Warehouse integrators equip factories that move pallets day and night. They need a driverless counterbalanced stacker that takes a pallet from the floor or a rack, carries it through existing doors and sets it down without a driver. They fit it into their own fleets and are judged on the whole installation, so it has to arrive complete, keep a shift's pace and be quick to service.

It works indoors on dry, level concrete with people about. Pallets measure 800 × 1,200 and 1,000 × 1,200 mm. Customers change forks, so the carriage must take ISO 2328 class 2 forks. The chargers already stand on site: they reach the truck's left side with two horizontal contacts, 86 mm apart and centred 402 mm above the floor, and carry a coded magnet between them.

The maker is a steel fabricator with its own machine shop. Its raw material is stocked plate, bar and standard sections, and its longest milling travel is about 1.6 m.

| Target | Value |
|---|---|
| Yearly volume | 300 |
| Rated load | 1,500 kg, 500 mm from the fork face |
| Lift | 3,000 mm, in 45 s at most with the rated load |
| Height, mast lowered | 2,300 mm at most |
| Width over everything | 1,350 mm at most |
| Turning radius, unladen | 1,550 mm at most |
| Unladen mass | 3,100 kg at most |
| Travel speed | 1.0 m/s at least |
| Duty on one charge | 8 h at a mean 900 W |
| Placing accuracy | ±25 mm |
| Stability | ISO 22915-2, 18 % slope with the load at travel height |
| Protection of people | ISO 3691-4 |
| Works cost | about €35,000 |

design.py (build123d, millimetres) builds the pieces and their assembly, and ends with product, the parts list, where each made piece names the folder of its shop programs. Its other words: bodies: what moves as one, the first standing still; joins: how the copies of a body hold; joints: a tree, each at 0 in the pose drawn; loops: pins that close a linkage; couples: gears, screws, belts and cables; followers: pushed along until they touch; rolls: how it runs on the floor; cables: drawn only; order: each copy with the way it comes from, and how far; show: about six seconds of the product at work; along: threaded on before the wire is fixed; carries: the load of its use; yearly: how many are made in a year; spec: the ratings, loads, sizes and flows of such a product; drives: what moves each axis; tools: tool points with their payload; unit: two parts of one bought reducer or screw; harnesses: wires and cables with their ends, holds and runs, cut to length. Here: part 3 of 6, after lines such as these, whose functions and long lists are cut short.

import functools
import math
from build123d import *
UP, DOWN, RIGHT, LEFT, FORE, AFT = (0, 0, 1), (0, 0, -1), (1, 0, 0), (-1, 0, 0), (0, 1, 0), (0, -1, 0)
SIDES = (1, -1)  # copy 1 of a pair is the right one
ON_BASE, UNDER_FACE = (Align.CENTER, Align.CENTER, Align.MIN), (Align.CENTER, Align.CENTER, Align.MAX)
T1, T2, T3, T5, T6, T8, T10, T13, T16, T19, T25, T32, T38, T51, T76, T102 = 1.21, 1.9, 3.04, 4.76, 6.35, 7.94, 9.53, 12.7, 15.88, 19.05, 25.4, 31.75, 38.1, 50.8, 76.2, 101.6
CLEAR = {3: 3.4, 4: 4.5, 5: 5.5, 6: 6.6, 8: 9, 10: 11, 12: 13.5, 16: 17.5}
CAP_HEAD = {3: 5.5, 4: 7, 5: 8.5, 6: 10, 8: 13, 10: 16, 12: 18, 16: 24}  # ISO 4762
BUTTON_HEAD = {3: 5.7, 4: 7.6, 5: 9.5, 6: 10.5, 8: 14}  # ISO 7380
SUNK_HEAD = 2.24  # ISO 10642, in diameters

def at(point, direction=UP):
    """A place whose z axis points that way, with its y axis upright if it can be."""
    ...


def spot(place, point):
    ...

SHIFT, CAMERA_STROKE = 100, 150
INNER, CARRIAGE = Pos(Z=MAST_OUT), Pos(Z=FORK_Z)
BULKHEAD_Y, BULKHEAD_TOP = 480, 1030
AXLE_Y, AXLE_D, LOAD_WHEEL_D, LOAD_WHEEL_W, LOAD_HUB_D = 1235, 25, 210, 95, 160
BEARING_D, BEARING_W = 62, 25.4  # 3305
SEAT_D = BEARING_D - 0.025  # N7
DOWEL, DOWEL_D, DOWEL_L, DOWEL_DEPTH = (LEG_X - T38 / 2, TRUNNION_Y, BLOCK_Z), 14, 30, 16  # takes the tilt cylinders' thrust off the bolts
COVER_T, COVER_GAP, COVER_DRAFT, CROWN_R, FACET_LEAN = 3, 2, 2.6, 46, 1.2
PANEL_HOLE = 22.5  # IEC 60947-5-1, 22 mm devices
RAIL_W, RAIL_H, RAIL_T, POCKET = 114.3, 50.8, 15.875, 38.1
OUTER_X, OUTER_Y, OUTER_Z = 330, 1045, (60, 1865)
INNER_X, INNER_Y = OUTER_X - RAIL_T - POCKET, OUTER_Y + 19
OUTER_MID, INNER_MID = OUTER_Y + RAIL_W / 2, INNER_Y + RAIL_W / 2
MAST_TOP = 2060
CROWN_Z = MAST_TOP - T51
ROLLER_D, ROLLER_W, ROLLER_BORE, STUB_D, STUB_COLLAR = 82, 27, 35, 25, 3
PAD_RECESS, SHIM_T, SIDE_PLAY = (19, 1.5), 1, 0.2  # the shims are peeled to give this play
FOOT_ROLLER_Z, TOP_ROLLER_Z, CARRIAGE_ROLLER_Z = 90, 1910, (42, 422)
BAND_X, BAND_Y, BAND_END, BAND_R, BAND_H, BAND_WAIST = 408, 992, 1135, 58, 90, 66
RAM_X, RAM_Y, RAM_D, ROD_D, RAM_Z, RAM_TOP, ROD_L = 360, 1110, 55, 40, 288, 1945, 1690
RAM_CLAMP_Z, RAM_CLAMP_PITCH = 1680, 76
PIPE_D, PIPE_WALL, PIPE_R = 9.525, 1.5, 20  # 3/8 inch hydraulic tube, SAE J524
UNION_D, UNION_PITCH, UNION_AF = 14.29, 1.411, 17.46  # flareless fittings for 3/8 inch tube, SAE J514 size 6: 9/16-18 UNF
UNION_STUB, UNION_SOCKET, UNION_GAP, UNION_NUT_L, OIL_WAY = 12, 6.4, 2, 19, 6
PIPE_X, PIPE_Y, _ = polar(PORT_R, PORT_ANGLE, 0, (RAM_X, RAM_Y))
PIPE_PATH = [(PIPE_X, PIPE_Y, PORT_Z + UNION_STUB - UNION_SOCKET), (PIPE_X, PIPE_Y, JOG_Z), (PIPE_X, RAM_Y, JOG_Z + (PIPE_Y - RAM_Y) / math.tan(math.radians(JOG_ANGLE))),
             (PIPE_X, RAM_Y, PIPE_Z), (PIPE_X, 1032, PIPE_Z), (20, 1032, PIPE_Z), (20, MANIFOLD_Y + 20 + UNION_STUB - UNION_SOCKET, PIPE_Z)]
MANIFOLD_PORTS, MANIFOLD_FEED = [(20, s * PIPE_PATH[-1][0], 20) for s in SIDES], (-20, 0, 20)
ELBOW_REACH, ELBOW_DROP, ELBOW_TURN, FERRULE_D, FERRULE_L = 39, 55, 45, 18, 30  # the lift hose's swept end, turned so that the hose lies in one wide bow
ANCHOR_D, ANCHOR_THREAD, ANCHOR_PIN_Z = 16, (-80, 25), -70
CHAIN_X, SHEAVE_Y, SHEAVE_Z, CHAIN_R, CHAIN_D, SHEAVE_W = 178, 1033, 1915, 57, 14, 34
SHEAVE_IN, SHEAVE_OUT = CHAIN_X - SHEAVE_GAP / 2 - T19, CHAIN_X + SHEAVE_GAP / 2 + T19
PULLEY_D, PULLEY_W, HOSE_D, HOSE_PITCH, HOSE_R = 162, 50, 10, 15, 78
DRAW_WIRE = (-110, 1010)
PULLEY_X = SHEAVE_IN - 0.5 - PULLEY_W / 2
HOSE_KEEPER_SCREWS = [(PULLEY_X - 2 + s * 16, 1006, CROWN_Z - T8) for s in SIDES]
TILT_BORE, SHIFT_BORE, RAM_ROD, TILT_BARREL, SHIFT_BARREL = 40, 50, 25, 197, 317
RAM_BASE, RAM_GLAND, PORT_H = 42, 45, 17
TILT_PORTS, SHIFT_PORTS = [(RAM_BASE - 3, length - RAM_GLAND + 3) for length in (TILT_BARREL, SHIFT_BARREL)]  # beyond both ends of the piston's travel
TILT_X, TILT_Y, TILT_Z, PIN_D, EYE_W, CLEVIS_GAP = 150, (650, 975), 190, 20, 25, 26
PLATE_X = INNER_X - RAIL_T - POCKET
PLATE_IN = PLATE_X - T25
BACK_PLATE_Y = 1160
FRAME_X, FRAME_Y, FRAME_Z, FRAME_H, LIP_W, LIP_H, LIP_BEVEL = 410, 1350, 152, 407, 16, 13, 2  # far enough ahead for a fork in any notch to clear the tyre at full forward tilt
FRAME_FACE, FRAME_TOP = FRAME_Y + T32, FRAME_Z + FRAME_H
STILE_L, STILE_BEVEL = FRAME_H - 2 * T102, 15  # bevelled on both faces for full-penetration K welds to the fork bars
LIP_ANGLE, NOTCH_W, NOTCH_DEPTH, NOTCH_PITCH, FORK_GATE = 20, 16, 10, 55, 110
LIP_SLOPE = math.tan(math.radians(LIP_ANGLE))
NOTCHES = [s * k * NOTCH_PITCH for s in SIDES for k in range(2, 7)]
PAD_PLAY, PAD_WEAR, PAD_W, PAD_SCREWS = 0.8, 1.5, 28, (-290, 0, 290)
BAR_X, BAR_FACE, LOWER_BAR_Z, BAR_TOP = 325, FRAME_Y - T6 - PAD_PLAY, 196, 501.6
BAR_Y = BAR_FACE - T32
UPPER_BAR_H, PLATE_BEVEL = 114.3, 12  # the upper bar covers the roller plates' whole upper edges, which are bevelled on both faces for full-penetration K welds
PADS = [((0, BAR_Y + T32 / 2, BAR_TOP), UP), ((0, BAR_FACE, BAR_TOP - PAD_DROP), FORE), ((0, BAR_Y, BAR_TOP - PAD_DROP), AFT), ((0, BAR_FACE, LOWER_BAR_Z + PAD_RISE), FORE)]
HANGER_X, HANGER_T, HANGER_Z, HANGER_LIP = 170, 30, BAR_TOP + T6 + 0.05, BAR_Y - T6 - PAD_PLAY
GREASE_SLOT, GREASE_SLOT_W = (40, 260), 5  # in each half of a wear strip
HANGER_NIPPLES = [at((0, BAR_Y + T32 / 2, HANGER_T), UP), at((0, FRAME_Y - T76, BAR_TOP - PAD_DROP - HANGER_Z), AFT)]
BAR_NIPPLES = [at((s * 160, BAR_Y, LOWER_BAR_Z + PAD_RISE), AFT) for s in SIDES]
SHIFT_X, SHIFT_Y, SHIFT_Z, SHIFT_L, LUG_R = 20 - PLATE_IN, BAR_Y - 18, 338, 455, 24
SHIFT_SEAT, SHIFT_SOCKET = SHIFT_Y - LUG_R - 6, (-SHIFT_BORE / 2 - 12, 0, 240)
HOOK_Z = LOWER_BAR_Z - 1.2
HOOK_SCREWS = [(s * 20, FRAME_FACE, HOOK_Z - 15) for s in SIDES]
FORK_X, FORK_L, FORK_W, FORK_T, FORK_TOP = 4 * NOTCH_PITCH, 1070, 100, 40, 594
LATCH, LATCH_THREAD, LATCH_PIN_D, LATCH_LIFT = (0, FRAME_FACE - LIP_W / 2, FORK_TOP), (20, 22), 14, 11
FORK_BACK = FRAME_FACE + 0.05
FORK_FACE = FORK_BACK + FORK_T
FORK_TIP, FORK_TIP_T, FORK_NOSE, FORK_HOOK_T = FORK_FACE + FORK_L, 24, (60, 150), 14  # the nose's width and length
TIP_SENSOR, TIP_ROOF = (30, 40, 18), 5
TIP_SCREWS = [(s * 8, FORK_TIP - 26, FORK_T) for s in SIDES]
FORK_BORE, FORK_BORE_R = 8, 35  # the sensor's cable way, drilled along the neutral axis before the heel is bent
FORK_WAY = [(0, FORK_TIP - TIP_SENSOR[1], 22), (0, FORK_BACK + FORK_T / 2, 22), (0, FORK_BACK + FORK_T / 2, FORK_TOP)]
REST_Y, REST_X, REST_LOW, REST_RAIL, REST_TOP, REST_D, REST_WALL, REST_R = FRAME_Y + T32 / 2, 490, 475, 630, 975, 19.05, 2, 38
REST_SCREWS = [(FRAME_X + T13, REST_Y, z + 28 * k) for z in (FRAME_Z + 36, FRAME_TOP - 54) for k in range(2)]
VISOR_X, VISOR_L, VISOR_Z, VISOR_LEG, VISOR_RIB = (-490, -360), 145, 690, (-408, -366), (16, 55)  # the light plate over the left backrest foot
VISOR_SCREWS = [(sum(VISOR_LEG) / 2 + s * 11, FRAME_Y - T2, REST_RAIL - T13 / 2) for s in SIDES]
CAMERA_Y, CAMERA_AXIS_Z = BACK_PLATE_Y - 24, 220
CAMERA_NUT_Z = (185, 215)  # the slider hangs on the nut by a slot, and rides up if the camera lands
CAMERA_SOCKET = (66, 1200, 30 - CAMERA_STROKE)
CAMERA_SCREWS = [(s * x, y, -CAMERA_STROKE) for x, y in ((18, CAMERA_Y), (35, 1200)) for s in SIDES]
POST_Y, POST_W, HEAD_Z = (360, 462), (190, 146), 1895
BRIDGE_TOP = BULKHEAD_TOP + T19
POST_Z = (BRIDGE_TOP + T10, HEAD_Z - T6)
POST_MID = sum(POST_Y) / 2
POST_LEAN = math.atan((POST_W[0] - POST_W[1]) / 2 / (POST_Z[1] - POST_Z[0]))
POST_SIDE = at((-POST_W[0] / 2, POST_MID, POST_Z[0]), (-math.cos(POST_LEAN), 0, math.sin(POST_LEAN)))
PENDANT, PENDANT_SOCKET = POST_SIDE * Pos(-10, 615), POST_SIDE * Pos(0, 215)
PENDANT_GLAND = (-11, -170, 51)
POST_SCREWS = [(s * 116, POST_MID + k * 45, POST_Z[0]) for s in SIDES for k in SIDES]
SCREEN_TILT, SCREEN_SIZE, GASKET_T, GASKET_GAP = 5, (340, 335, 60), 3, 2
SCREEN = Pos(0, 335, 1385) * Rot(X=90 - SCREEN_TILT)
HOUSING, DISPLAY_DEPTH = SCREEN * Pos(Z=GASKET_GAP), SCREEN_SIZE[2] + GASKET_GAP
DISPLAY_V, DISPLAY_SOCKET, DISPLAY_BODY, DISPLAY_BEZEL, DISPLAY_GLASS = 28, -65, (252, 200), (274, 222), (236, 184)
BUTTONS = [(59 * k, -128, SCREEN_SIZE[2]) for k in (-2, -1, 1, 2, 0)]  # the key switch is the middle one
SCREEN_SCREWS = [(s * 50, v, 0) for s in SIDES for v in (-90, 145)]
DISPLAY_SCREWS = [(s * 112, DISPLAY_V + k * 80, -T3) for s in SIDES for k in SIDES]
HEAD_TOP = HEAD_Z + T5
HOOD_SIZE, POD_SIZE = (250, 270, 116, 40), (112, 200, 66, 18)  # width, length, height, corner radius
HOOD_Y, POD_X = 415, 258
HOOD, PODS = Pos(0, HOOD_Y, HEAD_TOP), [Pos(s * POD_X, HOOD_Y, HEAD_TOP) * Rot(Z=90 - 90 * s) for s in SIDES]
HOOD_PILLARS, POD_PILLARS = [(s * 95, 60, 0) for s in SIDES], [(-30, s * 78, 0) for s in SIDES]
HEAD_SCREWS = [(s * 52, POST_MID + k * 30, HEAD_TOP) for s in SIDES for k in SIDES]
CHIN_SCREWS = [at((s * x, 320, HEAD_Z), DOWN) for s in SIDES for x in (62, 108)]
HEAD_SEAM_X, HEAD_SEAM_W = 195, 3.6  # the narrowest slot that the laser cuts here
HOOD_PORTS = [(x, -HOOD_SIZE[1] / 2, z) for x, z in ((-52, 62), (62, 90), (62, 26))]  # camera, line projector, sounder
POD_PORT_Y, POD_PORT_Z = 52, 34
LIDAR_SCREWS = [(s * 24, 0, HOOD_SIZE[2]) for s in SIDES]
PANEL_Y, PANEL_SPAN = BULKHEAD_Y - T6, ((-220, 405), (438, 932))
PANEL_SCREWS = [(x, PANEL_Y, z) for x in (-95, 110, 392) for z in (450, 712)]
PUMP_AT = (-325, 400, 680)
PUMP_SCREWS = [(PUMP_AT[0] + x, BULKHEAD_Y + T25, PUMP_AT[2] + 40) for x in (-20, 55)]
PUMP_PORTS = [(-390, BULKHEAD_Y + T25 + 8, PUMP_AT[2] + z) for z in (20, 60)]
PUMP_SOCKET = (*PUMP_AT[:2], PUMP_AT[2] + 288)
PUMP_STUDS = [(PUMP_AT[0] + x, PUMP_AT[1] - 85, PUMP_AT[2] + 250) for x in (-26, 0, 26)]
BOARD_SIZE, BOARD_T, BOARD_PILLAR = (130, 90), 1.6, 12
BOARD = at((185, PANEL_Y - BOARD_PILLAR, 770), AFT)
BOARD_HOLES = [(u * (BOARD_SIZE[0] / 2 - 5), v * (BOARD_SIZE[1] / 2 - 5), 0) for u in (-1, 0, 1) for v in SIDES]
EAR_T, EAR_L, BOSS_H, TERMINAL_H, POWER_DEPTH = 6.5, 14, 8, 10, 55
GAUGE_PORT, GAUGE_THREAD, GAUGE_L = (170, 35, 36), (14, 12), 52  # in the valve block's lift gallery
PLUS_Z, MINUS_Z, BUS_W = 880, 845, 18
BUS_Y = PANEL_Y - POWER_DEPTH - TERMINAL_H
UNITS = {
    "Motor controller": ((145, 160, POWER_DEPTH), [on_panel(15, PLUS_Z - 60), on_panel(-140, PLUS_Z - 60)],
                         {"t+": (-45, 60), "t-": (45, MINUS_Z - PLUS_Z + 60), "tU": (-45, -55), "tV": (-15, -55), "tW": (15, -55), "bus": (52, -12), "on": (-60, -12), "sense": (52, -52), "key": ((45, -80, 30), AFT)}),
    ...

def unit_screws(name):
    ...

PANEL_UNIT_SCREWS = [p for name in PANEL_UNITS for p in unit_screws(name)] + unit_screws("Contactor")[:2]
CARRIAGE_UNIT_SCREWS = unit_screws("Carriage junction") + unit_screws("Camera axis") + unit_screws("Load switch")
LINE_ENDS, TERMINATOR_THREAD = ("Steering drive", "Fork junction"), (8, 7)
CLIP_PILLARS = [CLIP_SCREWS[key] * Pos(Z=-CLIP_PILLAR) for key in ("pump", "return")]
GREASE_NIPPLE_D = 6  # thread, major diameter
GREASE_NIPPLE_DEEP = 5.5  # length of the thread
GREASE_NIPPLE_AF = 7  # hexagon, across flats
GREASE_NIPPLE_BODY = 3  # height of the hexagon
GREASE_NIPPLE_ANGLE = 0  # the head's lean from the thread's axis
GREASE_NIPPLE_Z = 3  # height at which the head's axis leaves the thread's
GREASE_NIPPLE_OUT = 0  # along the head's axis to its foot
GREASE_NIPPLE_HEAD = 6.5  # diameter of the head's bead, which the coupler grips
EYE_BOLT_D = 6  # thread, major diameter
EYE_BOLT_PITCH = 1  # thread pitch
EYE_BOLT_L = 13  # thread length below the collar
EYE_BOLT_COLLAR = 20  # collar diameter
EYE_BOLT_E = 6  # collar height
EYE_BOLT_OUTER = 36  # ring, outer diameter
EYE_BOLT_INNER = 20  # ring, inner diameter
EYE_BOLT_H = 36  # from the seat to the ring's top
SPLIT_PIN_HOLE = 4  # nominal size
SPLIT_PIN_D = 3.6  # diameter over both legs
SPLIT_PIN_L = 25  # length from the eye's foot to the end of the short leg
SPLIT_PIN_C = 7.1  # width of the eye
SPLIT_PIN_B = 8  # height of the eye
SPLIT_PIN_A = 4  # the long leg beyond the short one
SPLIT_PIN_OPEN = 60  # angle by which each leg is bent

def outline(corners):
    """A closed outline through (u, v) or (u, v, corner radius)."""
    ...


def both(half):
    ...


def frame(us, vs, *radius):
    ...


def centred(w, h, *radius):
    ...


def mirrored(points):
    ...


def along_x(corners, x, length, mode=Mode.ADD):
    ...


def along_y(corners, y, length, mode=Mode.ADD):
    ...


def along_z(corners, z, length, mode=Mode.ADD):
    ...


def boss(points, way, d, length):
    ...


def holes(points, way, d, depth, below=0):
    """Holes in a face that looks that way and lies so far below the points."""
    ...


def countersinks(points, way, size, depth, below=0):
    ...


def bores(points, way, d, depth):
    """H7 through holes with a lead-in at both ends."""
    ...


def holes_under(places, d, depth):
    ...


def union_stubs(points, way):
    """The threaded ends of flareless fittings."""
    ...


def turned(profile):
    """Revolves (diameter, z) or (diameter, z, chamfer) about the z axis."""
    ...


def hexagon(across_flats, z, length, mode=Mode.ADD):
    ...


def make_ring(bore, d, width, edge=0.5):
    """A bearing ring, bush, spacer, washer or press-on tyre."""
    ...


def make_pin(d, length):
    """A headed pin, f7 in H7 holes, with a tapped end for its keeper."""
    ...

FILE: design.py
def make_lift_rod():
    with BuildPart() as rod:
        turned([(0, -ROD_L), (44.9, -ROD_L), (44.9, 34 - ROD_L), (ROD_D, 34 - ROD_L), (ROD_D, 0, 1), (0, 0)])
        holes([(0, 0, 0)], UP, 12, 28)
    return rod.part


def make_ram_clamp():
    r, back = RAM_D / 2, OUTER_X - RAM_X
    with BuildPart() as clamp:
        along_z([(back, -r - 3), (r + 3, -r - 3, r + 2.9), (r + 3, r + 3, r + 2.9), (back, r + 3)], -14, 28)
        along_x(centred(RAM_CLAMP_PITCH + 16, 28, 3), back, 3)
        along_z([(back, -r), (r, -r, r - 0.01), (r, r, r - 0.01), (back, r)], -14, 28, Mode.SUBTRACT)
        holes([(back + 3, s * RAM_CLAMP_PITCH / 2, 0) for s in SIDES], RIGHT, CLEAR[6], 3)
    return clamp.part


def make_tube(points, d, wall, radius):
    with BuildPart() as tube:
        with BuildLine() as path:
            corners, start = [Vector(p) for p in points], Vector(points[0])
            for before, corner, after in zip(corners, corners[1:], corners[2:]):
                back, on = (before - corner).normalized(), (after - corner).normalized()
                tangent = radius / math.tan(math.radians(back.get_angle(on) / 2))
                Line(start, corner + back * tangent)
                start = corner + on * tangent
                TangentArc(corner + back * tangent, start, tangent=-back)
            Line(start, corners[-1])
        with BuildSketch(Plane(corners[0], z_dir=corners[1] - corners[0])):
            Circle(d / 2)
            Circle(d / 2 - wall, mode=Mode.SUBTRACT)
        sweep(path=path.line)
    return tube.part


def pipe_path(side):
    return [(side * x, y, z) for x, y, z in PIPE_PATH]


def make_lift_pipe(side):
    return make_tube(pipe_path(side), PIPE_D, PIPE_WALL, PIPE_R)


def make_union_nut():
    with BuildPart() as nut:
        hexagon(UNION_AF, 0, UNION_NUT_L)
        holes([(0, 0, 0)], DOWN, UNION_D, UNION_STUB - UNION_GAP)
        holes([(0, 0, 0)], DOWN, PIPE_D + 0.2, UNION_NUT_L)
    return nut.part


def make_hose_elbow():  # swivel nut, bent stem and crimped ferrule
    with BuildPart() as elbow:
        add(make_tube([(0, 0, UNION_STUB - UNION_GAP), (0, 0, ELBOW_REACH), (0, -ELBOW_DROP, ELBOW_REACH)], PIPE_D + 1, 2, PIPE_R))
        add(make_union_nut())
        add(at((0, -ELBOW_DROP, ELBOW_REACH), FORE) * make_ring(PIPE_D, FERRULE_D, FERRULE_L, 1))
    return elbow.part


def make_pipe_clip():
    """A band round barrel and pipe."""
    reach = PIPE_X - RAM_X
    angle = math.degrees(math.acos((RAM_D - PIPE_D) / 2 / reach))
    with BuildPart() as clip:
        for t, mode in ((0.7, Mode.ADD), (0, Mode.SUBTRACT)):
            with BuildSketch():
                with BuildLine():
                    barrel, pipe = CenterArc((0, 0), RAM_D / 2 + t, angle, 360 - 2 * angle), CenterArc((reach, 0), PIPE_D / 2 + t, -angle, 2 * angle)
                    Line(barrel @ 1, pipe @ 0)
                    Line(pipe @ 1, barrel @ 0)
                make_face()
            extrude(amount=6, both=True, mode=mode)
    return clip.part


def make_crosspiece():
    x, front, inside = BAND_X - T6 - 0.2, INNER_Y + RAIL_W + 10, INNER_X - RAIL_H - 10  # it overhangs the rails by their fillet welds
    with BuildPart() as beam:
        along_z(both([(x, BAND_Y + T6 + 0.2, BAND_R - T6), (x, 1145, 10), (320, front, 10), (inside, front, 5), (inside, 1072, 15)]), CROWN_Z, T51)
        holes(mirrored([(RAM_X, RAM_Y, MAST_TOP)]), UP, CLEAR[12], T51)
        holes(HOSE_KEEPER_SCREWS, DOWN, 5, 14, T8)
        holes([(*DRAW_WIRE, CROWN_Z)], DOWN, 6, 18)
    return beam.part


def make_hose_keeper():  # leaves half a hose's diameter over the pulley
    with BuildPart() as keeper:
        along_z(frame((PULLEY_X - 28, PULLEY_X + 24), (SHEAVE_Y - 34, SHEAVE_Y + 32), 3), CROWN_Z - T8, T8)
        holes(HOSE_KEEPER_SCREWS, DOWN, CLEAR[5], T8)
    return keeper.part


def make_crown_band():
    low = MAST_TOP - BAND_H
    with BuildPart() as band:
        along_z(both([(BAND_X, BAND_Y, BAND_R), (BAND_X, BAND_END), (BAND_X - T6, BAND_END), (BAND_X - T6, BAND_Y + T6, BAND_R - T6)]), low, BAND_H)
        along_y(both([(235, low), (212, MAST_TOP - BAND_WAIST, 10)]), BAND_Y, T6, Mode.SUBTRACT)
    return band.part


def make_sheave_cheek():
    with BuildPart() as cheek:
        along_x([(SHEAVE_Y - 28, CROWN_Z), (SHEAVE_Y - 28, SHEAVE_Z - 34, 24), (SHEAVE_Y + 28, SHEAVE_Z - 34, 24), (SHEAVE_Y + 28, CROWN_Z)], -T19 / 2, T19)
        bores([(T19 / 2, SHEAVE_Y, SHEAVE_Z)], RIGHT, AXLE_D, T19)
    return cheek.part


def make_sheave():
    half, tread, rim = SHEAVE_W / 2, 2 * CHAIN_R - CHAIN_D, 2 * CHAIN_R + 8
    with BuildPart() as sheave:
        turned([(56, -half), (rim, -half, 1), (rim, 4 - half), (tread, 4 - half), (tread, half - 4), (rim, half - 4), (rim, half, 1), (SEAT_D, half, 1), (SEAT_D, -BEARING_W / 2), (56, -BEARING_W / 2)])
    return sheave.part


def make_sheave_pin():
    return make_pin(AXLE_D, SHEAVE_OUT - SHEAVE_IN)


def make_pulley_pin():
    return make_pin(AXLE_D, SHEAVE_OUT - SHEAVE_IN + PULLEY_W + 1)


def make_hose_pulley():
    half, root = PULLEY_W / 2, 2 * HOSE_R - HOSE_D
    grooves = [c for k in (-1, 0, 1) for z in [k * HOSE_PITCH] for c in ((PULLEY_D, z - 5.5), (root, z - 5.5), (root, z + 5.5), (PULLEY_D, z + 5.5))]
    with BuildPart() as pulley:
        turned([(AXLE_D + 0.2, -half, 0.5), (PULLEY_D, -half, 1), *grooves, (PULLEY_D, half, 1), (AXLE_D + 0.2, half, 0.5)])
    return pulley.part


def make_chain_anchor():
    """An M16 anchor bolt with the first links of its leaf chain."""
    end, neck = ANCHOR_THREAD
    with BuildPart() as anchor:
        turned([(0, end), (ANCHOR_D, end, 1.5), (ANCHOR_D, neck), (0, neck)])
        holes([(0, ANCHOR_D / 2, ANCHOR_PIN_Z)], FORE, SPLIT_PIN_HOLE, ANCHOR_D)
        along_x(frame((-11, 11), (neck, 62), 5), -13, 26)
        for x in (-11, -3, 5):
            along_x(frame((-7.5, 7.5), (50, 86), 7), x, 6)
        boss([(-12, 0, 78)], RIGHT, 6, 24)
    return anchor.part


def make_ram_barrel(bore, rod, length, ports):
    """A double-acting cylinder along z from its rear pin, which lies along x."""
    with BuildPart() as barrel:
        turned([(0, PIN_D + 6), (bore + 10, PIN_D + 6, 2), (bore + 10, length, 2), (rod + 0.1, length), (rod + 0.1, length - RAM_GLAND), (bore, length - RAM_GLAND), (bore, RAM_BASE), (0, RAM_BASE)])
        along_x(frame((-PIN_D, PIN_D), (-PIN_D, PIN_D + 18), PIN_D - 2), -EYE_W / 2, EYE_W)
        holes([(EYE_W / 2, 0, 0)], RIGHT, PIN_D + 0.05, EYE_W)
        boss([(0, bore / 2 + 1, z) for z in ports], FORE, 20, PORT_H - 1)
        holes([(0, bore / 2 + PORT_H, z) for z in ports], FORE, 4, PORT_H + 4)
        holes([(0, bore / 2 - 3.5, ports[1] + 3)], UP, 5, ports[1] - ports[0] + 6)  # into both ends of the bore
    return barrel.part


def make_shift_barrel():
    with BuildPart() as barrel:
        add(make_ram_barrel(SHIFT_BORE, RAM_ROD, SHIFT_BARREL, SHIFT_PORTS))
        boss([SHIFT_SOCKET], RIGHT, 15, 11)
    return barrel.part


def make_ram_rod(bore, rod, length):
    with BuildPart() as ram:
        turned([(0, -length), (bore - 0.1, -length), (bore - 0.1, 30 - length), (rod, 30 - length), (rod, -PIN_D - 4), (rod - 4, -PIN_D - 4), (rod - 4, 4 - PIN_D), (0, 4 - PIN_D)])
        boss([(-EYE_W / 2, 0, 0)], RIGHT, 2 * PIN_D + 2, EYE_W)
        holes([(EYE_W / 2, 0, 0)], RIGHT, PIN_D + 0.05, EYE_W)
    return ram.part


def make_cylinder_pin():
    return make_pin(PIN_D, CLEVIS_GAP + 2 * T19)


def make_roller_stub():
    end = STUB_COLLAR + ROLLER_W
    with BuildPart() as stub:
        turned([(0, -13), (STUB_D - 0.05, -13, 1), (STUB_D - 0.05, 0), (44, 0), (44, STUB_COLLAR), (ROLLER_BORE + 0.01, STUB_COLLAR), (ROLLER_BORE + 0.01, end, 1), (0, end)])
        holes([(0, 0, end)], UP, 8, 20)
    return stub.part


def make_shim():
    with BuildPart() as shim:
        boss([(0, 0, 0)], UP, 42, SHIM_T)
        holes([(0, 0, SHIM_T)], UP, CLEAR[8], SHIM_T)
    return shim.part


def make_thrust_pad():  # keeps the roller on and guides the rail sideways
    t = POCKET - STUB_COLLAR - ROLLER_W - SHIM_T - SIDE_PLAY
    with BuildPart() as pad:
        turned([(0, 0), (43, 0), (43, t, 1), (0, t)])
        holes([(0, 0, t)], UP, *PAD_RECESS)
        countersinks([(0, 0, t - PAD_RECESS[1])], UP, 8, t)
    return pad.part


# ---------------------------------------------------------------- carriage
def make_roller_plate():
    low, high = CARRIAGE_ROLLER_Z[0] - 40, CARRIAGE_ROLLER_Z[1] + 36
    with BuildPart() as plate:
        along_x([(1075, low, 15), (1180, low, 30), (BAR_Y, LOWER_BAR_Z - 5), (BAR_Y, SHIFT_Z - 50), (SHIFT_SEAT, SHIFT_Z - 48, 10), (SHIFT_SEAT, SHIFT_Z + 46, 10), (BAR_Y, SHIFT_Z + 48), (BAR_Y, high - 4), (1075, high, 15)], PLATE_IN, T25)
        chamfer(plate.edges().filter_by(Axis.Z).group_by(Axis.Y)[-1].group_by(Axis.Z)[-1], PLATE_BEVEL)
        holes([(PLATE_X, INNER_MID, z) for z in CARRIAGE_ROLLER_Z], RIGHT, STUB_D, T25)
    return plate.part


def make_back_plate():
    with BuildPart() as plate:
        along_y(both([(45, 20, 8), (45, 175, 15), (PLATE_IN, 175), (PLATE_IN, 450)]), BACK_PLATE_Y, T13)
        along_y(frame((PULLEY_X - 38, PULLEY_X + 38), (315, 385), 15), BACK_PLATE_Y, T13, Mode.SUBTRACT)
        holes_under([CARRIAGE.inverse() * p for p in CARRIAGE_UNIT_SCREWS], 5, EAR_T + T13)
    return plate.part


def make_chain_lug():
    with BuildPart() as lug:
        along_x(frame((1070, 1070 + T51), (130, 130 + T32)), PLATE_IN - 40, 40)
        holes([(CHAIN_X, SHEAVE_Y + CHAIN_R, 130 + T32)], UP, CLEAR[16], T32)
    return lug.part


def make_carriage_bar(z, height, pads, nipples=()):
    with BuildPart() as bar:
        along_x(frame((BAR_Y, BAR_FACE), (z, z + height)), -BAR_X, 2 * BAR_X)
        for (_, y, level), way in pads:
            holes([(x, y, level) for x in PAD_SCREWS], way, 6, 16 if way == UP else T32)
        holes_under(nipples, 6, T32)
    return bar.part


def make_upper_carriage_bar():
    return make_carriage_bar(BAR_TOP - UPPER_BAR_H, UPPER_BAR_H, PADS[:2])


def make_lower_carriage_bar():
    return make_carriage_bar(LOWER_BAR_Z, T76, PADS[3:], BAR_NIPPLES)


def make_wear_strip():
    with BuildPart() as strip:
        along_z(centred(2 * BAR_X - 10, PAD_W, 3), 0, T6)
        countersinks([(x, 0, T6) for x in PAD_SCREWS], UP, 6, T6, PAD_WEAR)
        for s in SIDES:
            along_z(frame([s * x for x in GREASE_SLOT], (-GREASE_SLOT_W / 2, GREASE_SLOT_W / 2), 2), 0, T6, Mode.SUBTRACT)
    return strip.part

def make_fork_bar(upper):
    edge, inward = (FRAME_TOP, -1) if upper else (FRAME_Z, 1)
    section = [(FRAME_Y, T102), (FRAME_Y, LIP_H), (FRAME_FACE - LIP_W - LIP_H * LIP_SLOPE, LIP_H), (FRAME_FACE - LIP_W, 0), (FRAME_FACE - LIP_BEVEL, 0), (FRAME_FACE, LIP_BEVEL), (FRAME_FACE, T102)]
    with BuildPart() as bar:
        along_x([(y, edge + inward * depth) for y, depth in section], -FRAME_X, 2 * FRAME_X)
        for x, width, depth in [(x, NOTCH_W, NOTCH_DEPTH) for x in NOTCHES] if upper else [(0, FORK_GATE, LIP_H)]:
            along_x(frame((FRAME_Y, FRAME_FACE), (edge, edge + inward * depth)), x - width / 2, width, Mode.SUBTRACT)
        for s in SIDES:
            holes([(s * FRAME_X, y, z) for _, y, z in REST_SCREWS if abs(z - edge) < T102], (s, 0, 0), 10, 26)
        if upper:
            holes([CARRIAGE.inverse() * p for p in unit_screws("Fork junction")], AFT, 5, 12, EAR_T)
        else:
            countersinks(HOOK_SCREWS, FORE, 10, T32)
    return bar.part


def make_frame_stile():
    with BuildPart() as stile:
        Box(T76, STILE_L, T32, align=ON_BASE)
        chamfer(stile.edges().filter_by(Axis.X), STILE_BEVEL)
    return stile.part


def make_shift_anchor():  # wraps the corner of the left roller plate's notch
    x, y = SHIFT_X + LUG_R, SHIFT_Y + LUG_R
    with BuildPart() as lug:
        along_z([(6 - PLATE_X, SHIFT_SEAT), (3 - PLATE_IN, SHIFT_SEAT), (3 - PLATE_IN, SHIFT_SEAT - 6), (-PLATE_IN, SHIFT_SEAT - 10), (-PLATE_IN, SHIFT_SEAT - 45), (x, SHIFT_SEAT, 15), (x, y, 20), (6 - PLATE_X, y, 20)], -T19 / 2, T19)
        bores([(SHIFT_X, SHIFT_Y, T19 / 2)], UP, PIN_D, T19)
    return lug.part


def make_shift_lug():
    x, y = SHIFT_X + SHIFT_L, SHIFT_Y - LUG_R
    with BuildPart() as lug:
        along_z([(x - 35, FRAME_Y), (x - LUG_R, y, 20), (x + LUG_R, y, 20), (x + 35, FRAME_Y)], -T19 / 2, T19)
        bores([(x, SHIFT_Y, T19 / 2)], UP, PIN_D, T19)
    return lug.part


def make_hanger(bolted):  # square bar with milled sliding faces
    with BuildPart() as hanger:
        along_x([(FRAME_Y, 0), (FRAME_Y, HANGER_T), (FRAME_Y - T76, HANGER_T), (FRAME_Y - T76, HANGER_T - T76), (HANGER_LIP, HANGER_T - T76), (HANGER_LIP, 0)], -T76 / 2, T76)
        if bolted:
            holes([(x, FRAME_Y, HOOK_Z - z) for x, _, z in HOOK_SCREWS], FORE, 10, 26)
        else:
            holes_under(HANGER_NIPPLES, 6, T32)
    return hanger.part


def fork_way():
    with BuildLine() as way:
        FilletPolyline(*FORK_WAY, radius=FORK_BORE_R)
    return way.wire()


def make_fork():  # forged, with its hooks to ISO 2328 class 2B
    hook, crest, root = FRAME_Y - 5, FRAME_FACE - LIP_W - 0.1, FRAME_FACE - LIP_W - 0.1 - (LIP_H - 1) * LIP_SLOPE
    (nose_w, nose_l), (sensor_w, sensor_l, _), throat, way = FORK_NOSE, TIP_SENSOR, FRAME_Z - 1.5, fork_way()
    with BuildPart() as fork:
        along_x([(FORK_BACK, 0, 50), (FORK_TIP - 520, 0), (FORK_TIP, FORK_T - FORK_TIP_T, 4), (FORK_TIP, FORK_T, 4), (FORK_FACE, FORK_T, 20), (FORK_FACE, FORK_TOP, 15), (hook, FORK_TOP, 8),
                 (hook, FRAME_TOP - LIP_H + 1), (root, FRAME_TOP - LIP_H + 1), (crest, FRAME_TOP), (FORK_BACK, FRAME_TOP),
                 (FORK_BACK, throat), (crest, throat), (root, throat + LIP_H - 1), (FRAME_Y, throat + LIP_H - 1), (FRAME_Y, throat + 9), (crest + 4, throat - FORK_HOOK_T), (FORK_BACK, throat - 2 * FORK_HOOK_T, 10)], -FORK_W / 2, FORK_W)
        for s in SIDES:
            along_z([(s * FORK_W / 2, FORK_TIP - nose_l), (s * FORK_W / 2, FORK_TIP), (s * nose_w / 2, FORK_TIP)], 0, FORK_T, Mode.SUBTRACT)
        along_z(frame((-sensor_w / 2 - 0.3, sensor_w / 2 + 0.3), (FORK_TIP - sensor_l, FORK_TIP)), 0, FORK_T - TIP_ROOF, Mode.SUBTRACT)
        countersinks(TIP_SCREWS, UP, 4, TIP_ROOF)
        with BuildSketch(Plane(way @ 0, z_dir=way % 0)):
            Circle(FORK_BORE / 2)
        sweep(path=way, mode=Mode.SUBTRACT)
        holes([LATCH], UP, LATCH_THREAD[0], LATCH_THREAD[1] + 3)
        holes([LATCH], UP, LATCH_PIN_D + 0.2, FORK_TOP - FRAME_TOP)
    return fork.part


def make_tip_sensor():  # its lenses lie 1 behind the fork's tip
    (w, length, h), top = TIP_SENSOR, FORK_T - TIP_ROOF
    with BuildPart() as sensor:
        along_z(frame((-w / 2, w / 2), (FORK_TIP - length, FORK_TIP - 2), 2), top - h, h)
        boss([(s * w / 4, FORK_TIP - 2, top - h / 2) for s in SIDES], FORE, 9, 1)
        holes(TIP_SCREWS, UP, 4, 9, TIP_ROOF)
    return sensor.part


def make_load_switch():
    with BuildPart() as switch:
        add(make_unit("Load switch"))
        boss([(-8, s * 10, UNITS["Load switch"][0][2]) for s in SIDES], UP, 14, 2)
    return switch.part


def make_fork_latch():
    d, length = LATCH_THREAD
    with BuildPart() as latch:
        boss([(0, 0, 0)], DOWN, d, length)
        hexagon(22, 0, 3)
        holes([(0, 0, -5)], UP, LATCH_PIN_D + 0.1, length)
        holes([(0, 0, 3)], UP, 8.1, 8)
    return latch.part


def make_latch_pin():  # its spring lies round its stem
    tip = FRAME_TOP - NOTCH_DEPTH + 1 - FORK_TOP
    with BuildPart() as pin:
        turned([(0, tip), (LATCH_PIN_D, tip, 1), (LATCH_PIN_D, -5 - LATCH_LIFT), (8, -5 - LATCH_LIFT), (8, 3), (18, 3), (32, 6), (32, 9, 1), (0, 9)])
    return pin.part


def hoop_path():
    return [(x, REST_Y, z) for x, z in both([(FRAME_X + T13, REST_LOW), (REST_X, REST_LOW), (REST_X, REST_TOP)])]


def make_backrest_hoop():
    return make_tube(hoop_path(), REST_D, REST_WALL, REST_R)


def make_backrest_foot():
    with BuildPart() as foot:
        along_x(frame((FRAME_Y, FRAME_FACE), (FRAME_Z + 15, REST_RAIL + 20)), FRAME_X, T13)
        holes(REST_SCREWS, RIGHT, CLEAR[10], T13)
    return foot.part


def make_backrest_rail():
    with BuildPart() as rail:
        along_x(frame((FRAME_Y, FRAME_FACE), (REST_RAIL - T13, REST_RAIL)), -FRAME_X, 2 * FRAME_X)
        holes(VISOR_SCREWS, AFT, 5, 15, T2)
    return rail.part


def make_visor():
    (left, right), rear, under = VISOR_X, FRAME_Y - VISOR_L, VISOR_Z - T2
    front, foot, root = FRAME_Y - 4 * T2, REST_RAIL - T13 - 2, VISOR_Z - 4 * T2
    with BuildPart() as visor:
        along_y([(left, under), (left, VISOR_Z), (right, VISOR_Z, 2 * T2), (right, root), (right - T2, root), (right - T2, under, T2)], rear, front - rear)
        along_x([(rear, root), (rear, VISOR_Z - VISOR_RIB[0], 3), (front, VISOR_Z - VISOR_RIB[1], 3), (front, root)], right - T2, T2)
        along_x([(front, under), (front, VISOR_Z), (FRAME_Y, VISOR_Z, 2 * T2), (FRAME_Y, foot), (FRAME_Y - T2, foot), (FRAME_Y - T2, under, T2)], VISOR_LEG[0], VISOR_LEG[1] - VISOR_LEG[0])
        holes(VISOR_SCREWS, AFT, CLEAR[5], T2)
    return visor.part


def make_backrest_bar():
    with BuildPart() as bar:
        along_z(centred(T13, T13), REST_RAIL, REST_TOP - REST_D / 2 - REST_RAIL)
    return bar.part


def make_camera_axis():
    low, high = CAMERA_NUT_Z
    with BuildPart() as axis:
        add(make_unit("Camera axis"))
        along_x(frame((-28.1, 28.1), (15.9, 32.1)), -181, 340, Mode.SUBTRACT)
        along_x(frame((-8.1, 8.1), (4, 16)), low - CAMERA_AXIS_Z - 0.1, high - low + CAMERA_STROKE + 0.2, Mode.SUBTRACT)
        boss([(48 * k - 168, s * 28, 46) for k in range(8) for s in SIDES], UP, 7, 1.5)  # the heads of its lid's screws
    return axis.part


def make_camera_nut():
    with BuildPart() as nut:
        along_x(frame((CAMERA_Y - 8, BACK_PLATE_Y - 4.1), CAMERA_NUT_Z), -8, 16)
    return nut.part


def make_camera_slider():
    with BuildPart() as slider:
        along_z(frame((-28, 28), (CAMERA_Y - 8, CAMERA_Y + 8)), T5 - CAMERA_STROKE, 374)
        along_y(frame((-8.5, 8.5), (CAMERA_NUT_Z[0] - CAMERA_STROKE - 1, CAMERA_NUT_Z[1])), CAMERA_Y - 8, 16, Mode.SUBTRACT)
        holes(CAMERA_SCREWS[:2], DOWN, 5, 12, T5)
    return slider.part


def make_camera_shelf():
    with BuildPart() as shelf:
        along_z(both([(32, CAMERA_Y - 14, 5), (32, 1160, 10), (62, 1176, 8), (62, 1228, 8)]), -CAMERA_STROKE, T5)
        countersinks(CAMERA_SCREWS, DOWN, 5, T5)
    return shelf.part


def make_pallet_camera():
    z = T5 - CAMERA_STROKE
    with BuildPart() as camera:
        along_y(frame((-58, 58), (z, z + 52), 6), 1178, 46)
        boss([(x, 1224, z + 26) for x in (-30, 0, 30)], FORE, 22, 3)
        boss([CAMERA_SOCKET], LEFT, 15, BOSS_H)
        holes(CAMERA_SCREWS[2:], DOWN, 5, 12, T5)
    return camera.part


# ---------------------------------------------------------------- post, screen and head
def post_view(inset):
    return both([(POST_W[0] / 2 - inset, POST_Z[0]), (POST_W[1] / 2 - inset, POST_Z[1])])


def post_core(inset):
    with BuildPart() as core:
        along_y(post_view(inset / math.cos(POST_LEAN)), POST_Y[0] + inset, POST_Y[1] - POST_Y[0] - inset)
        fillet(core.edges().group_by(Axis.Y)[0].sort_by(SortBy.LENGTH)[-2:], 2 * T3 - inset)
    return core.part


def make_post():
    with BuildPart() as post:
        add(post_core(0))
        add(post_core(T3), mode=Mode.SUBTRACT)
        along_y(frame((-28, 28), (1225, 1385), 12), POST_Y[0], T3, Mode.SUBTRACT)
        holes([PENDANT_SOCKET], POST_SIDE.z_axis.direction, PANEL_HOLE, T3 + 1)
    return post.part


def make_post_front():
    with BuildPart() as plate:
        along_y(post_view(1), POST_Y[1], T3)
    return plate.part


def make_post_foot():
    with BuildPart() as foot:
        along_z(frame((-133, 133), (POST_Y[0] - 12, POST_Y[1] + 15), 10), BRIDGE_TOP, T10)
        holes([(0, POST_MID, POST_Z[0])], UP, 64, T10)
        holes(POST_SCREWS, UP, CLEAR[10], T10)
    return foot.part


def make_post_cap():
    with BuildPart() as cap:
        along_z(frame((-80, 80), (POST_Y[0] - 7, POST_Y[1] + 10), 8), POST_Z[1], T6)
        holes([(0, POST_MID, HEAD_Z)], UP, 64, T6)
        holes(HEAD_SCREWS, UP, 6, T6, T5)
    return cap.part


def make_head_plate():
    rear, wing = HOOD_Y - HOOD_SIZE[1] / 2, POD_SIZE[1] / 2
    with BuildPart() as plate:
        along_z(both([(HOOD_SIZE[0] / 2, rear, HOOD_SIZE[3]), (HOOD_SIZE[0] / 2, rear + 48, 5), (POD_X - POD_SIZE[0] / 2, HOOD_Y - wing, 10), (POD_X + POD_SIZE[0] / 2, HOOD_Y - wing, POD_SIZE[3]),
                      (POD_X + POD_SIZE[0] / 2, HOOD_Y + wing, POD_SIZE[3]), (POD_X - POD_SIZE[0] / 2, HOOD_Y + wing, 10), (HOOD_SIZE[0] / 2 + 30, HOOD_Y + HOOD_SIZE[1] / 2, 15)]), HEAD_Z, T5)
        holes([(0, POST_MID, HEAD_TOP)], UP, 64, T5)
        holes(HEAD_SCREWS + [spot(HOOD, p) for p in HOOD_PILLARS] + [spot(pod, p) for pod in PODS for p in POD_PILLARS], UP, CLEAR[6], T5)
        holes_under(CHIN_SCREWS, 5, T5)
        for s in SIDES:
            along_z(frame((s * HEAD_SEAM_X, s * (HEAD_SEAM_X + HEAD_SEAM_W)), (HOOD_Y - wing + 22, HOOD_Y + wing - 18), 1), HEAD_Z, T5, Mode.SUBTRACT)
    return plate.part


def band(size):
    """A strip rolled round four corners, with its seam at the front."""
    w, length, h, r = size
    along_z(centred(w, length, r), 0, h)
    along_z(centred(w - 2 * T2, length - 2 * T2, r - T2), 0, h, Mode.SUBTRACT)
    along_z(frame((-0.3, 0.3), (0, length)), 0, h, Mode.SUBTRACT)


def make_hood_band():
    with BuildPart() as hood:
        band(HOOD_SIZE)
        holes(HOOD_PORTS, AFT, PANEL_HOLE, T2)
        along_x(centred(16, 30, 4), -HOOD_SIZE[0] / 2, HOOD_SIZE[0], Mode.SUBTRACT)
    return hood.part


def make_pod_band():
    with BuildPart() as pod:
        band(POD_SIZE)
        holes([(POD_SIZE[0] / 2, s * POD_PORT_Y, POD_PORT_Z) for s in SIDES], RIGHT, PANEL_HOLE, T2)
        along_x(centred(16, 30, 4), -POD_SIZE[0] / 2, T2, Mode.SUBTRACT)
    return pod.part


def make_lid(size, pillars):
    w, length, h, r = size
    with BuildPart() as lid:
        along_z(centred(w - 1, length - 1, r), h, T2)
        holes([(x, y, h + T2) for x, y, _ in pillars], UP, CLEAR[6], T2)
        if size == HOOD_SIZE:
            holes(LIDAR_SCREWS, DOWN, CLEAR[5], T2)
            holes([(0, 0, h)], DOWN, 26, T2)
    return lid.part


def make_lidar():
    with BuildPart() as lidar:
        boss([(0, 0, 0)], UP, 66, 42)
        fillet(lidar.edges().sort_by(Axis.Z)[-1], 28)
        boss([(0, 0, 0)], UP, 70, 12)
        boss([(0, 0, 0)], DOWN, 15, BOSS_H)
        holes([(x, y, 0) for x, y, _ in LIDAR_SCREWS], DOWN, 5, 14)
    return lidar.part


def make_screen_bracket():
    low, high = [spot(SCREEN, (0, v, -T3))[1:] for v in (-110, 158)]
    with BuildPart() as bracket:
        along_x([low, high, (POST_Y[0], high[1]), (POST_Y[0], low[1])], SCREEN_SCREWS[0][0] - T10 / 2, T10)
        holes([spot(SCREEN, p) for p in SCREEN_SCREWS[:2]], SCREEN.z_axis.direction, 5, 13, T3)
    return bracket.part


def make_screen_back():
    with BuildPart() as back:
        along_z(centred(*SCREEN_SIZE[:2], 26), -T3, T3)
        along_z(frame((-26, 26), (-150, -10), 10), -T3, T3, Mode.SUBTRACT)
        holes(SCREEN_SCREWS, UP, CLEAR[5], T3)
        holes(DISPLAY_SCREWS, DOWN, CLEAR[5], T3)
    return back.part


def make_screen_gasket():  # the housing's edge presses a third into it
    w, h, _ = SCREEN_SIZE
    with BuildPart() as gasket:
        along_z(centred(w, h, 26), 0, GASKET_T)
        along_z(centred(w - 12, h - 12, 20), 0, GASKET_T, Mode.SUBTRACT)
    return gasket.part


def screen_core(inset):
    w, h, depth = SCREEN_SIZE
    with BuildPart() as core:
        extrude(Pos(Z=-20) * outline(centred(w + 2 - 2 * inset, h + 2 - 2 * inset, 27 - inset)), depth + 20 - inset, taper=3)
        fillet(core.edges().group_by(Axis.Z)[-1], 10 - inset)
    return core.part


def display_window():
    return Pos(0, DISPLAY_V, SCREEN_SIZE[2]) * outline(centred(DISPLAY_BODY[0] + 1, DISPLAY_BODY[1] + 1, 6))


def make_screen_housing():
    with BuildPart() as housing:
        add(screen_core(0))
        add(screen_core(COVER_T), mode=Mode.SUBTRACT)
        split(bisect_by=Plane.XY)
        extrude(display_window(), -COVER_T, mode=Mode.SUBTRACT)
        holes(BUTTONS, UP, PANEL_HOLE, COVER_T)
    return housing.part


def make_display():
    depth = DISPLAY_DEPTH
    with BuildPart() as display:
        along_z(centred(*DISPLAY_BODY, 6), 0, depth)
        along_z(centred(*DISPLAY_BEZEL, 10), depth, 5)
        chamfer(display.edges().group_by(Axis.Z)[-1], 2)
        along_z(centred(DISPLAY_GLASS[0] + 3, DISPLAY_GLASS[1] + 3), depth + 2, 3, Mode.SUBTRACT)
        boss([(0, DISPLAY_SOCKET, 0)], DOWN, 15, BOSS_H)
        holes([(u, v - DISPLAY_V, 0) for u, v, _ in DISPLAY_SCREWS], DOWN, 5, 12)
    return display.part


def make_display_glass():
    with BuildPart() as glass:
        along_z(centred(*DISPLAY_GLASS), DISPLAY_DEPTH + 2, 2)
    return glass.part


def make_panel_device(head):
    """A 22 mm device with this turned head, on a threaded barrel."""
    with BuildPart() as device:
        turned([(0, -24), (18, -24), (18, -14), (22, -14), (22, 0), *head, (0, head[-1][1])])
    return device.part


def make_key_switch():
    with BuildPart() as switch:
        add(make_panel_device([(29, 0), (29, 4, 1), (21, 4), (21, 10, 1)]))
        along_z(centred(2, 9), 2, 8, Mode.SUBTRACT)
    return switch.part


def make_line_projector():
    with BuildPart() as projector:
        add(make_panel_device([(32, 0), (32, 5), (18, 5), (18, 30)]))
        with Locations(at((0, 14, 34), (0, -5, 3))):
            Cylinder(26, 46, align=ON_BASE)
            with Locations((0, 0, 43)):
                Cylinder(21, 3, align=ON_BASE, mode=Mode.SUBTRACT)
    return projector.part


def make_projector_lens():
    with BuildPart() as lens:
        with Locations(at((0, 14, 34), (0, -5, 3)) * Pos(Z=43)):
            Cylinder(21, 8, align=ON_BASE)
        fillet(lens.edges().filter_by(GeomType.CIRCLE).sort_by(lambda e: e.arc_center.Y)[0], 4.5)
    return lens.part


def make_pendant():
    with BuildPart() as pendant:
        along_z(frame((-42, 42), (-40, 55), 12), 0, 78)
        fillet(pendant.edges().group_by(Axis.Z)[-1], 8)
        along_y(frame((-30, 8), (32, 70), 12), -150, 115)
        boss([(u, v, 78) for u in (-16, 16) for v in (-10, 26)], UP, 18, 4)
        boss([(42, v, 24) for v in (-14, 28)], RIGHT, 22, 10)
        boss([PENDANT_GLAND], FORE, 14, 20)
    return pendant.part


# ---------------------------------------------------------------- electrics and hydraulics
def make_electrics_panel():
    with BuildPart() as panel:
        along_y(frame(*PANEL_SPAN, 8), PANEL_Y, T6)
        holes(PANEL_SCREWS + CLIP_PILLARS[1:], AFT, CLEAR[6], T6)
        holes(PANEL_UNIT_SCREWS, AFT, 5, T6, EAR_T)
        holes([spot(BOARD, p) for p in BOARD_HOLES], AFT, 3, T6, BOARD_PILLAR)
    return panel.part


def make_unit(name):
    (w, h, d), _, sockets = UNITS[name]
    with BuildPart() as unit:
        along_z(centred(w, h, 5), 0, d)
        along_z(centred(min(w - 12, 60), h + 2 * EAR_L, 4), 0, EAR_T)
        holes([(0, s * (h + EAR_L) / 2, EAR_T) for s in SIDES], UP, CLEAR[5], EAR_T)
        for key, where in sockets.items():
            point, way = where if isinstance(where[0], tuple) else ((*where, d), UP)
            boss([point], way, 15, TERMINAL_H if key[0] == "t" else BOSS_H)
            if key[0] == "t":
                holes([(*where, d + TERMINAL_H)], UP, 6, 16)
            if key == "end":
                holes([point], way, TERMINATOR_THREAD[0], BOSS_H, -BOSS_H)
    return unit.part


def make_terminator():
    d, length = TERMINATOR_THREAD
    with BuildPart() as terminator:
        turned([(0, -length), (d, -length, 0.5), (d, 0), (11, 0), (11, 10), (9, 10), (9, 26, 1), (0, 26)])
    return terminator.part


def make_lift_manifold():
    with BuildPart() as manifold:
        add(make_unit("Lift manifold"))
        union_stubs(MANIFOLD_PORTS, RIGHT)
        union_stubs([MANIFOLD_FEED], LEFT)
    return manifold.part


def make_valve_block():
    with BuildPart() as block:
        add(make_unit("Valve block"))
        holes([GAUGE_PORT], RIGHT, GAUGE_THREAD[0], GAUGE_THREAD[1] + 3)
    return block.part


def make_pressure_sensor():
    d, length = GAUGE_THREAD
    with BuildPart() as sensor:
        turned([(0, -length), (d, -length, 1), (d, 0), (20, 0), (20, GAUGE_L - BOSS_H, 1), (15, GAUGE_L - BOSS_H), (15, GAUGE_L), (0, GAUGE_L)])
        hexagon(22, 0, 8)
    return sensor.part


def make_bus_bar(posts):
    with BuildPart() as bar:
        along_y(frame((posts[0][0] - 10, posts[-1][0] + 10), (posts[0][2] - BUS_W / 2, posts[0][2] + BUS_W / 2), 3), BUS_Y - T3, T3)
        holes(posts, FORE, CLEAR[6], T3)
    return bar.part


def make_interface_board():
    with BuildPart() as board:
        along_z(centred(*BOARD_SIZE), 0, BOARD_T)
        holes(BOARD_HOLES, DOWN, 3.2, BOARD_T)
    return board.part


def make_power_pack():
    x, y, z = PUMP_AT
    with BuildPart() as pack:
        along_z(frame((x - 80, x + 80), (y - 75, BULKHEAD_Y), 4), z, 80)
        boss([(x, y, z + 80)], UP, 140, 200)
        along_y(frame((x - 44, x + 44), (z + 232, z + 268), 4), y - 85, 40)
        boss([PUMP_SOCKET], DOWN, 15, BOSS_H)
        boss(PUMP_PORTS, AFT, 20, T25 + 8)
        holes(PUMP_STUDS, AFT, 6, 14)
        holes(PUMP_SCREWS, FORE, 10, 22, T25)
        along_z(frame((x - 87, x + 97), (y - 122, y + 76), 25), z - 270, 270)
        boss([(x, y - 98, z)], UP, 36, 22)
    return pack.part


# ---------------------------------------------------------------- standard parts
@functools.cache
def make_screw(standard, d, length):
    head = {"ISO4762": lambda: [(d, 0), (CAP_HEAD[d], 0), (CAP_HEAD[d], d, d / 10), (0, d)],
            "ISO7380": lambda: [(d, 0), (BUTTON_HEAD[d], 0), (BUTTON_HEAD[d], 0.1 * d), (1.4 * d, 0.36 * d), (0.8 * d, 0.55 * d), (0, 0.55 * d)],
            "ISO10642": lambda: [(d, -0.62 * d), (SUNK_HEAD * d, 0), (0, 0)]}.get(standard, lambda: [(d, 0), (0, 0)])()
    with BuildPart() as screw:
        turned([(0, -length), (d, -length, d / 10), *head])
        if standard != "ROD":
            hexagon(0.75 * d if standard == "ISO4762" else 0.55 * d, head[-1][1], -0.4 * d, Mode.SUBTRACT)
    return screw.part


@functools.cache
def make_nut(d, across_flats, height):
    with BuildPart() as nut:
        hexagon(across_flats, 0, height)
        holes([(0, 0, height)], UP, d, height)
    return nut.part


def make_dowel():
    with BuildPart() as dowel:
        turned([(0, 0), (DOWEL_D, 0, DOWEL_D / 10), (DOWEL_D, DOWEL_L, DOWEL_D / 10), (0, DOWEL_L)])
    return dowel.part


def make_grease_nipple_nipple():
    lean = math.radians(GREASE_NIPPLE_ANGLE)
    along = (math.sin(lean), 0, math.cos(lean))
    with BuildPart() as nipple:
        Cylinder(GREASE_NIPPLE_D / 2, GREASE_NIPPLE_DEEP, align=(Align.CENTER, Align.CENTER, Align.MAX))
        chamfer(nipple.edges().group_by(Axis.Z)[0], 0.6)
        with BuildSketch():
            RegularPolygon(GREASE_NIPPLE_AF / 2, 6, major_radius=False, rotation=30)  # a flat faces +x
        extrude(amount=GREASE_NIPPLE_BODY)
        with BuildSketch(Plane(origin=(0, 0, GREASE_NIPPLE_Z), x_dir=(along[2], 0, -along[0]), z_dir=(0, -1, 0))):  # half the head
            f = GREASE_NIPPLE_OUT
            Polygon((0, 0), (3, 0), (3, f), (2.45, f + 1.4), (2.45, f + 2.8), (GREASE_NIPPLE_HEAD / 2, f + 3.8), (GREASE_NIPPLE_HEAD / 2, f + 4.9), (1.6, f + 7.5), (0, f + 7.5), align=None)
        revolve(axis=Axis((0, 0, GREASE_NIPPLE_Z), along))
        with Locations(Plane(origin=(0, 0, GREASE_NIPPLE_Z), x_dir=(along[2], 0, -along[0]), z_dir=along).offset(GREASE_NIPPLE_OUT + 7.5)):
            Cylinder(1, 1, mode=Mode.SUBTRACT)
            with Locations((0, 0, -0.9)):
                Sphere(0.9)  # the ball that closes it
        with Locations((0, 0, -GREASE_NIPPLE_DEEP)):
            Cylinder(1.25, GREASE_NIPPLE_DEEP + GREASE_NIPPLE_Z, align=(Align.CENTER, Align.CENTER, Align.MIN), mode=Mode.SUBTRACT)
    return nipple.part


def make_eye_bolt_bolt():
    wire = (EYE_BOLT_OUTER - EYE_BOLT_INNER) / 2
    middle = EYE_BOLT_H - EYE_BOLT_OUTER / 2
    with BuildPart() as bolt:
        Cylinder(EYE_BOLT_D / 2, EYE_BOLT_L, align=(Align.CENTER, Align.CENTER, Align.MAX))
        chamfer(bolt.faces().sort_by(Axis.Z)[0].edges(), EYE_BOLT_PITCH * 0.6)
        # the collar rises as a cone into the ring
        Cylinder(EYE_BOLT_COLLAR / 2, 0.45 * EYE_BOLT_E, align=(Align.CENTER, Align.CENTER, Align.MIN))
        with Locations((0, 0, 0.45 * EYE_BOLT_E)):
            Cone(0.49 * EYE_BOLT_COLLAR, 0.28 * wire, 0.55 * EYE_BOLT_E, align=(Align.CENTER, Align.CENTER, Align.MIN))
        with Locations(Location((0, 0, middle), (90, 0, 0))):
            Torus(EYE_BOLT_OUTER / 2 - wire / 2, wire / 2)
    return bolt.part


def make_split_pin():
    gap = 0.01 * SPLIT_PIN_D  # half the play between the legs
    r = (SPLIT_PIN_C - SPLIT_PIN_D) / 2 + gap  # inside of the eye
    h = SPLIT_PIN_B - SPLIT_PIN_C / 2  # its centre
    r_foot = (h * h + gap * gap - r * r) / (2 * (r - gap))
    x, z = (r_foot + gap) * r / (r_foot + r), r_foot * h / (r_foot + r)
    with BuildPart() as pin:
        for side, length in ((1, SPLIT_PIN_L + SPLIT_PIN_A), (-1, SPLIT_PIN_L)):
            with BuildSketch() as section:  # half-round wire, the flat inside
                Circle(SPLIT_PIN_D / 2)
                with Locations((side * (gap - SPLIT_PIN_D), 0)):
                    Rectangle(2 * SPLIT_PIN_D, 2 * SPLIT_PIN_D, mode=Mode.SUBTRACT)
            bend, turn = SPLIT_PIN_D, math.radians(SPLIT_PIN_OPEN)
            x_bent, z_bent = side * (gap + bend - bend * math.cos(turn)), -ANCHOR_D - bend * math.sin(turn)
            tail = length - ANCHOR_D - bend * turn
            with BuildLine(Plane.XZ) as leg:
                Line((side * gap, 0), (side * gap, -ANCHOR_D))
                TangentArc((side * gap, -ANCHOR_D), (x_bent, z_bent), tangent=(0, -1))
                Line((x_bent, z_bent), (x_bent + side * tail * math.sin(turn), z_bent - tail * math.cos(turn)))
            sweep(section.sketch, path=leg.line)
        with BuildLine(Plane.XZ) as eye_line:
            foot = TangentArc((-gap, 0), (-x, z), tangent=(0, 1))
            eye = TangentArc((-x, z), (x, z), tangent=foot % 1)
            TangentArc((x, z), (gap, 0), tangent=eye % 1)
        sweep(section.sketch, path=eye_line.line)
    return pin.part
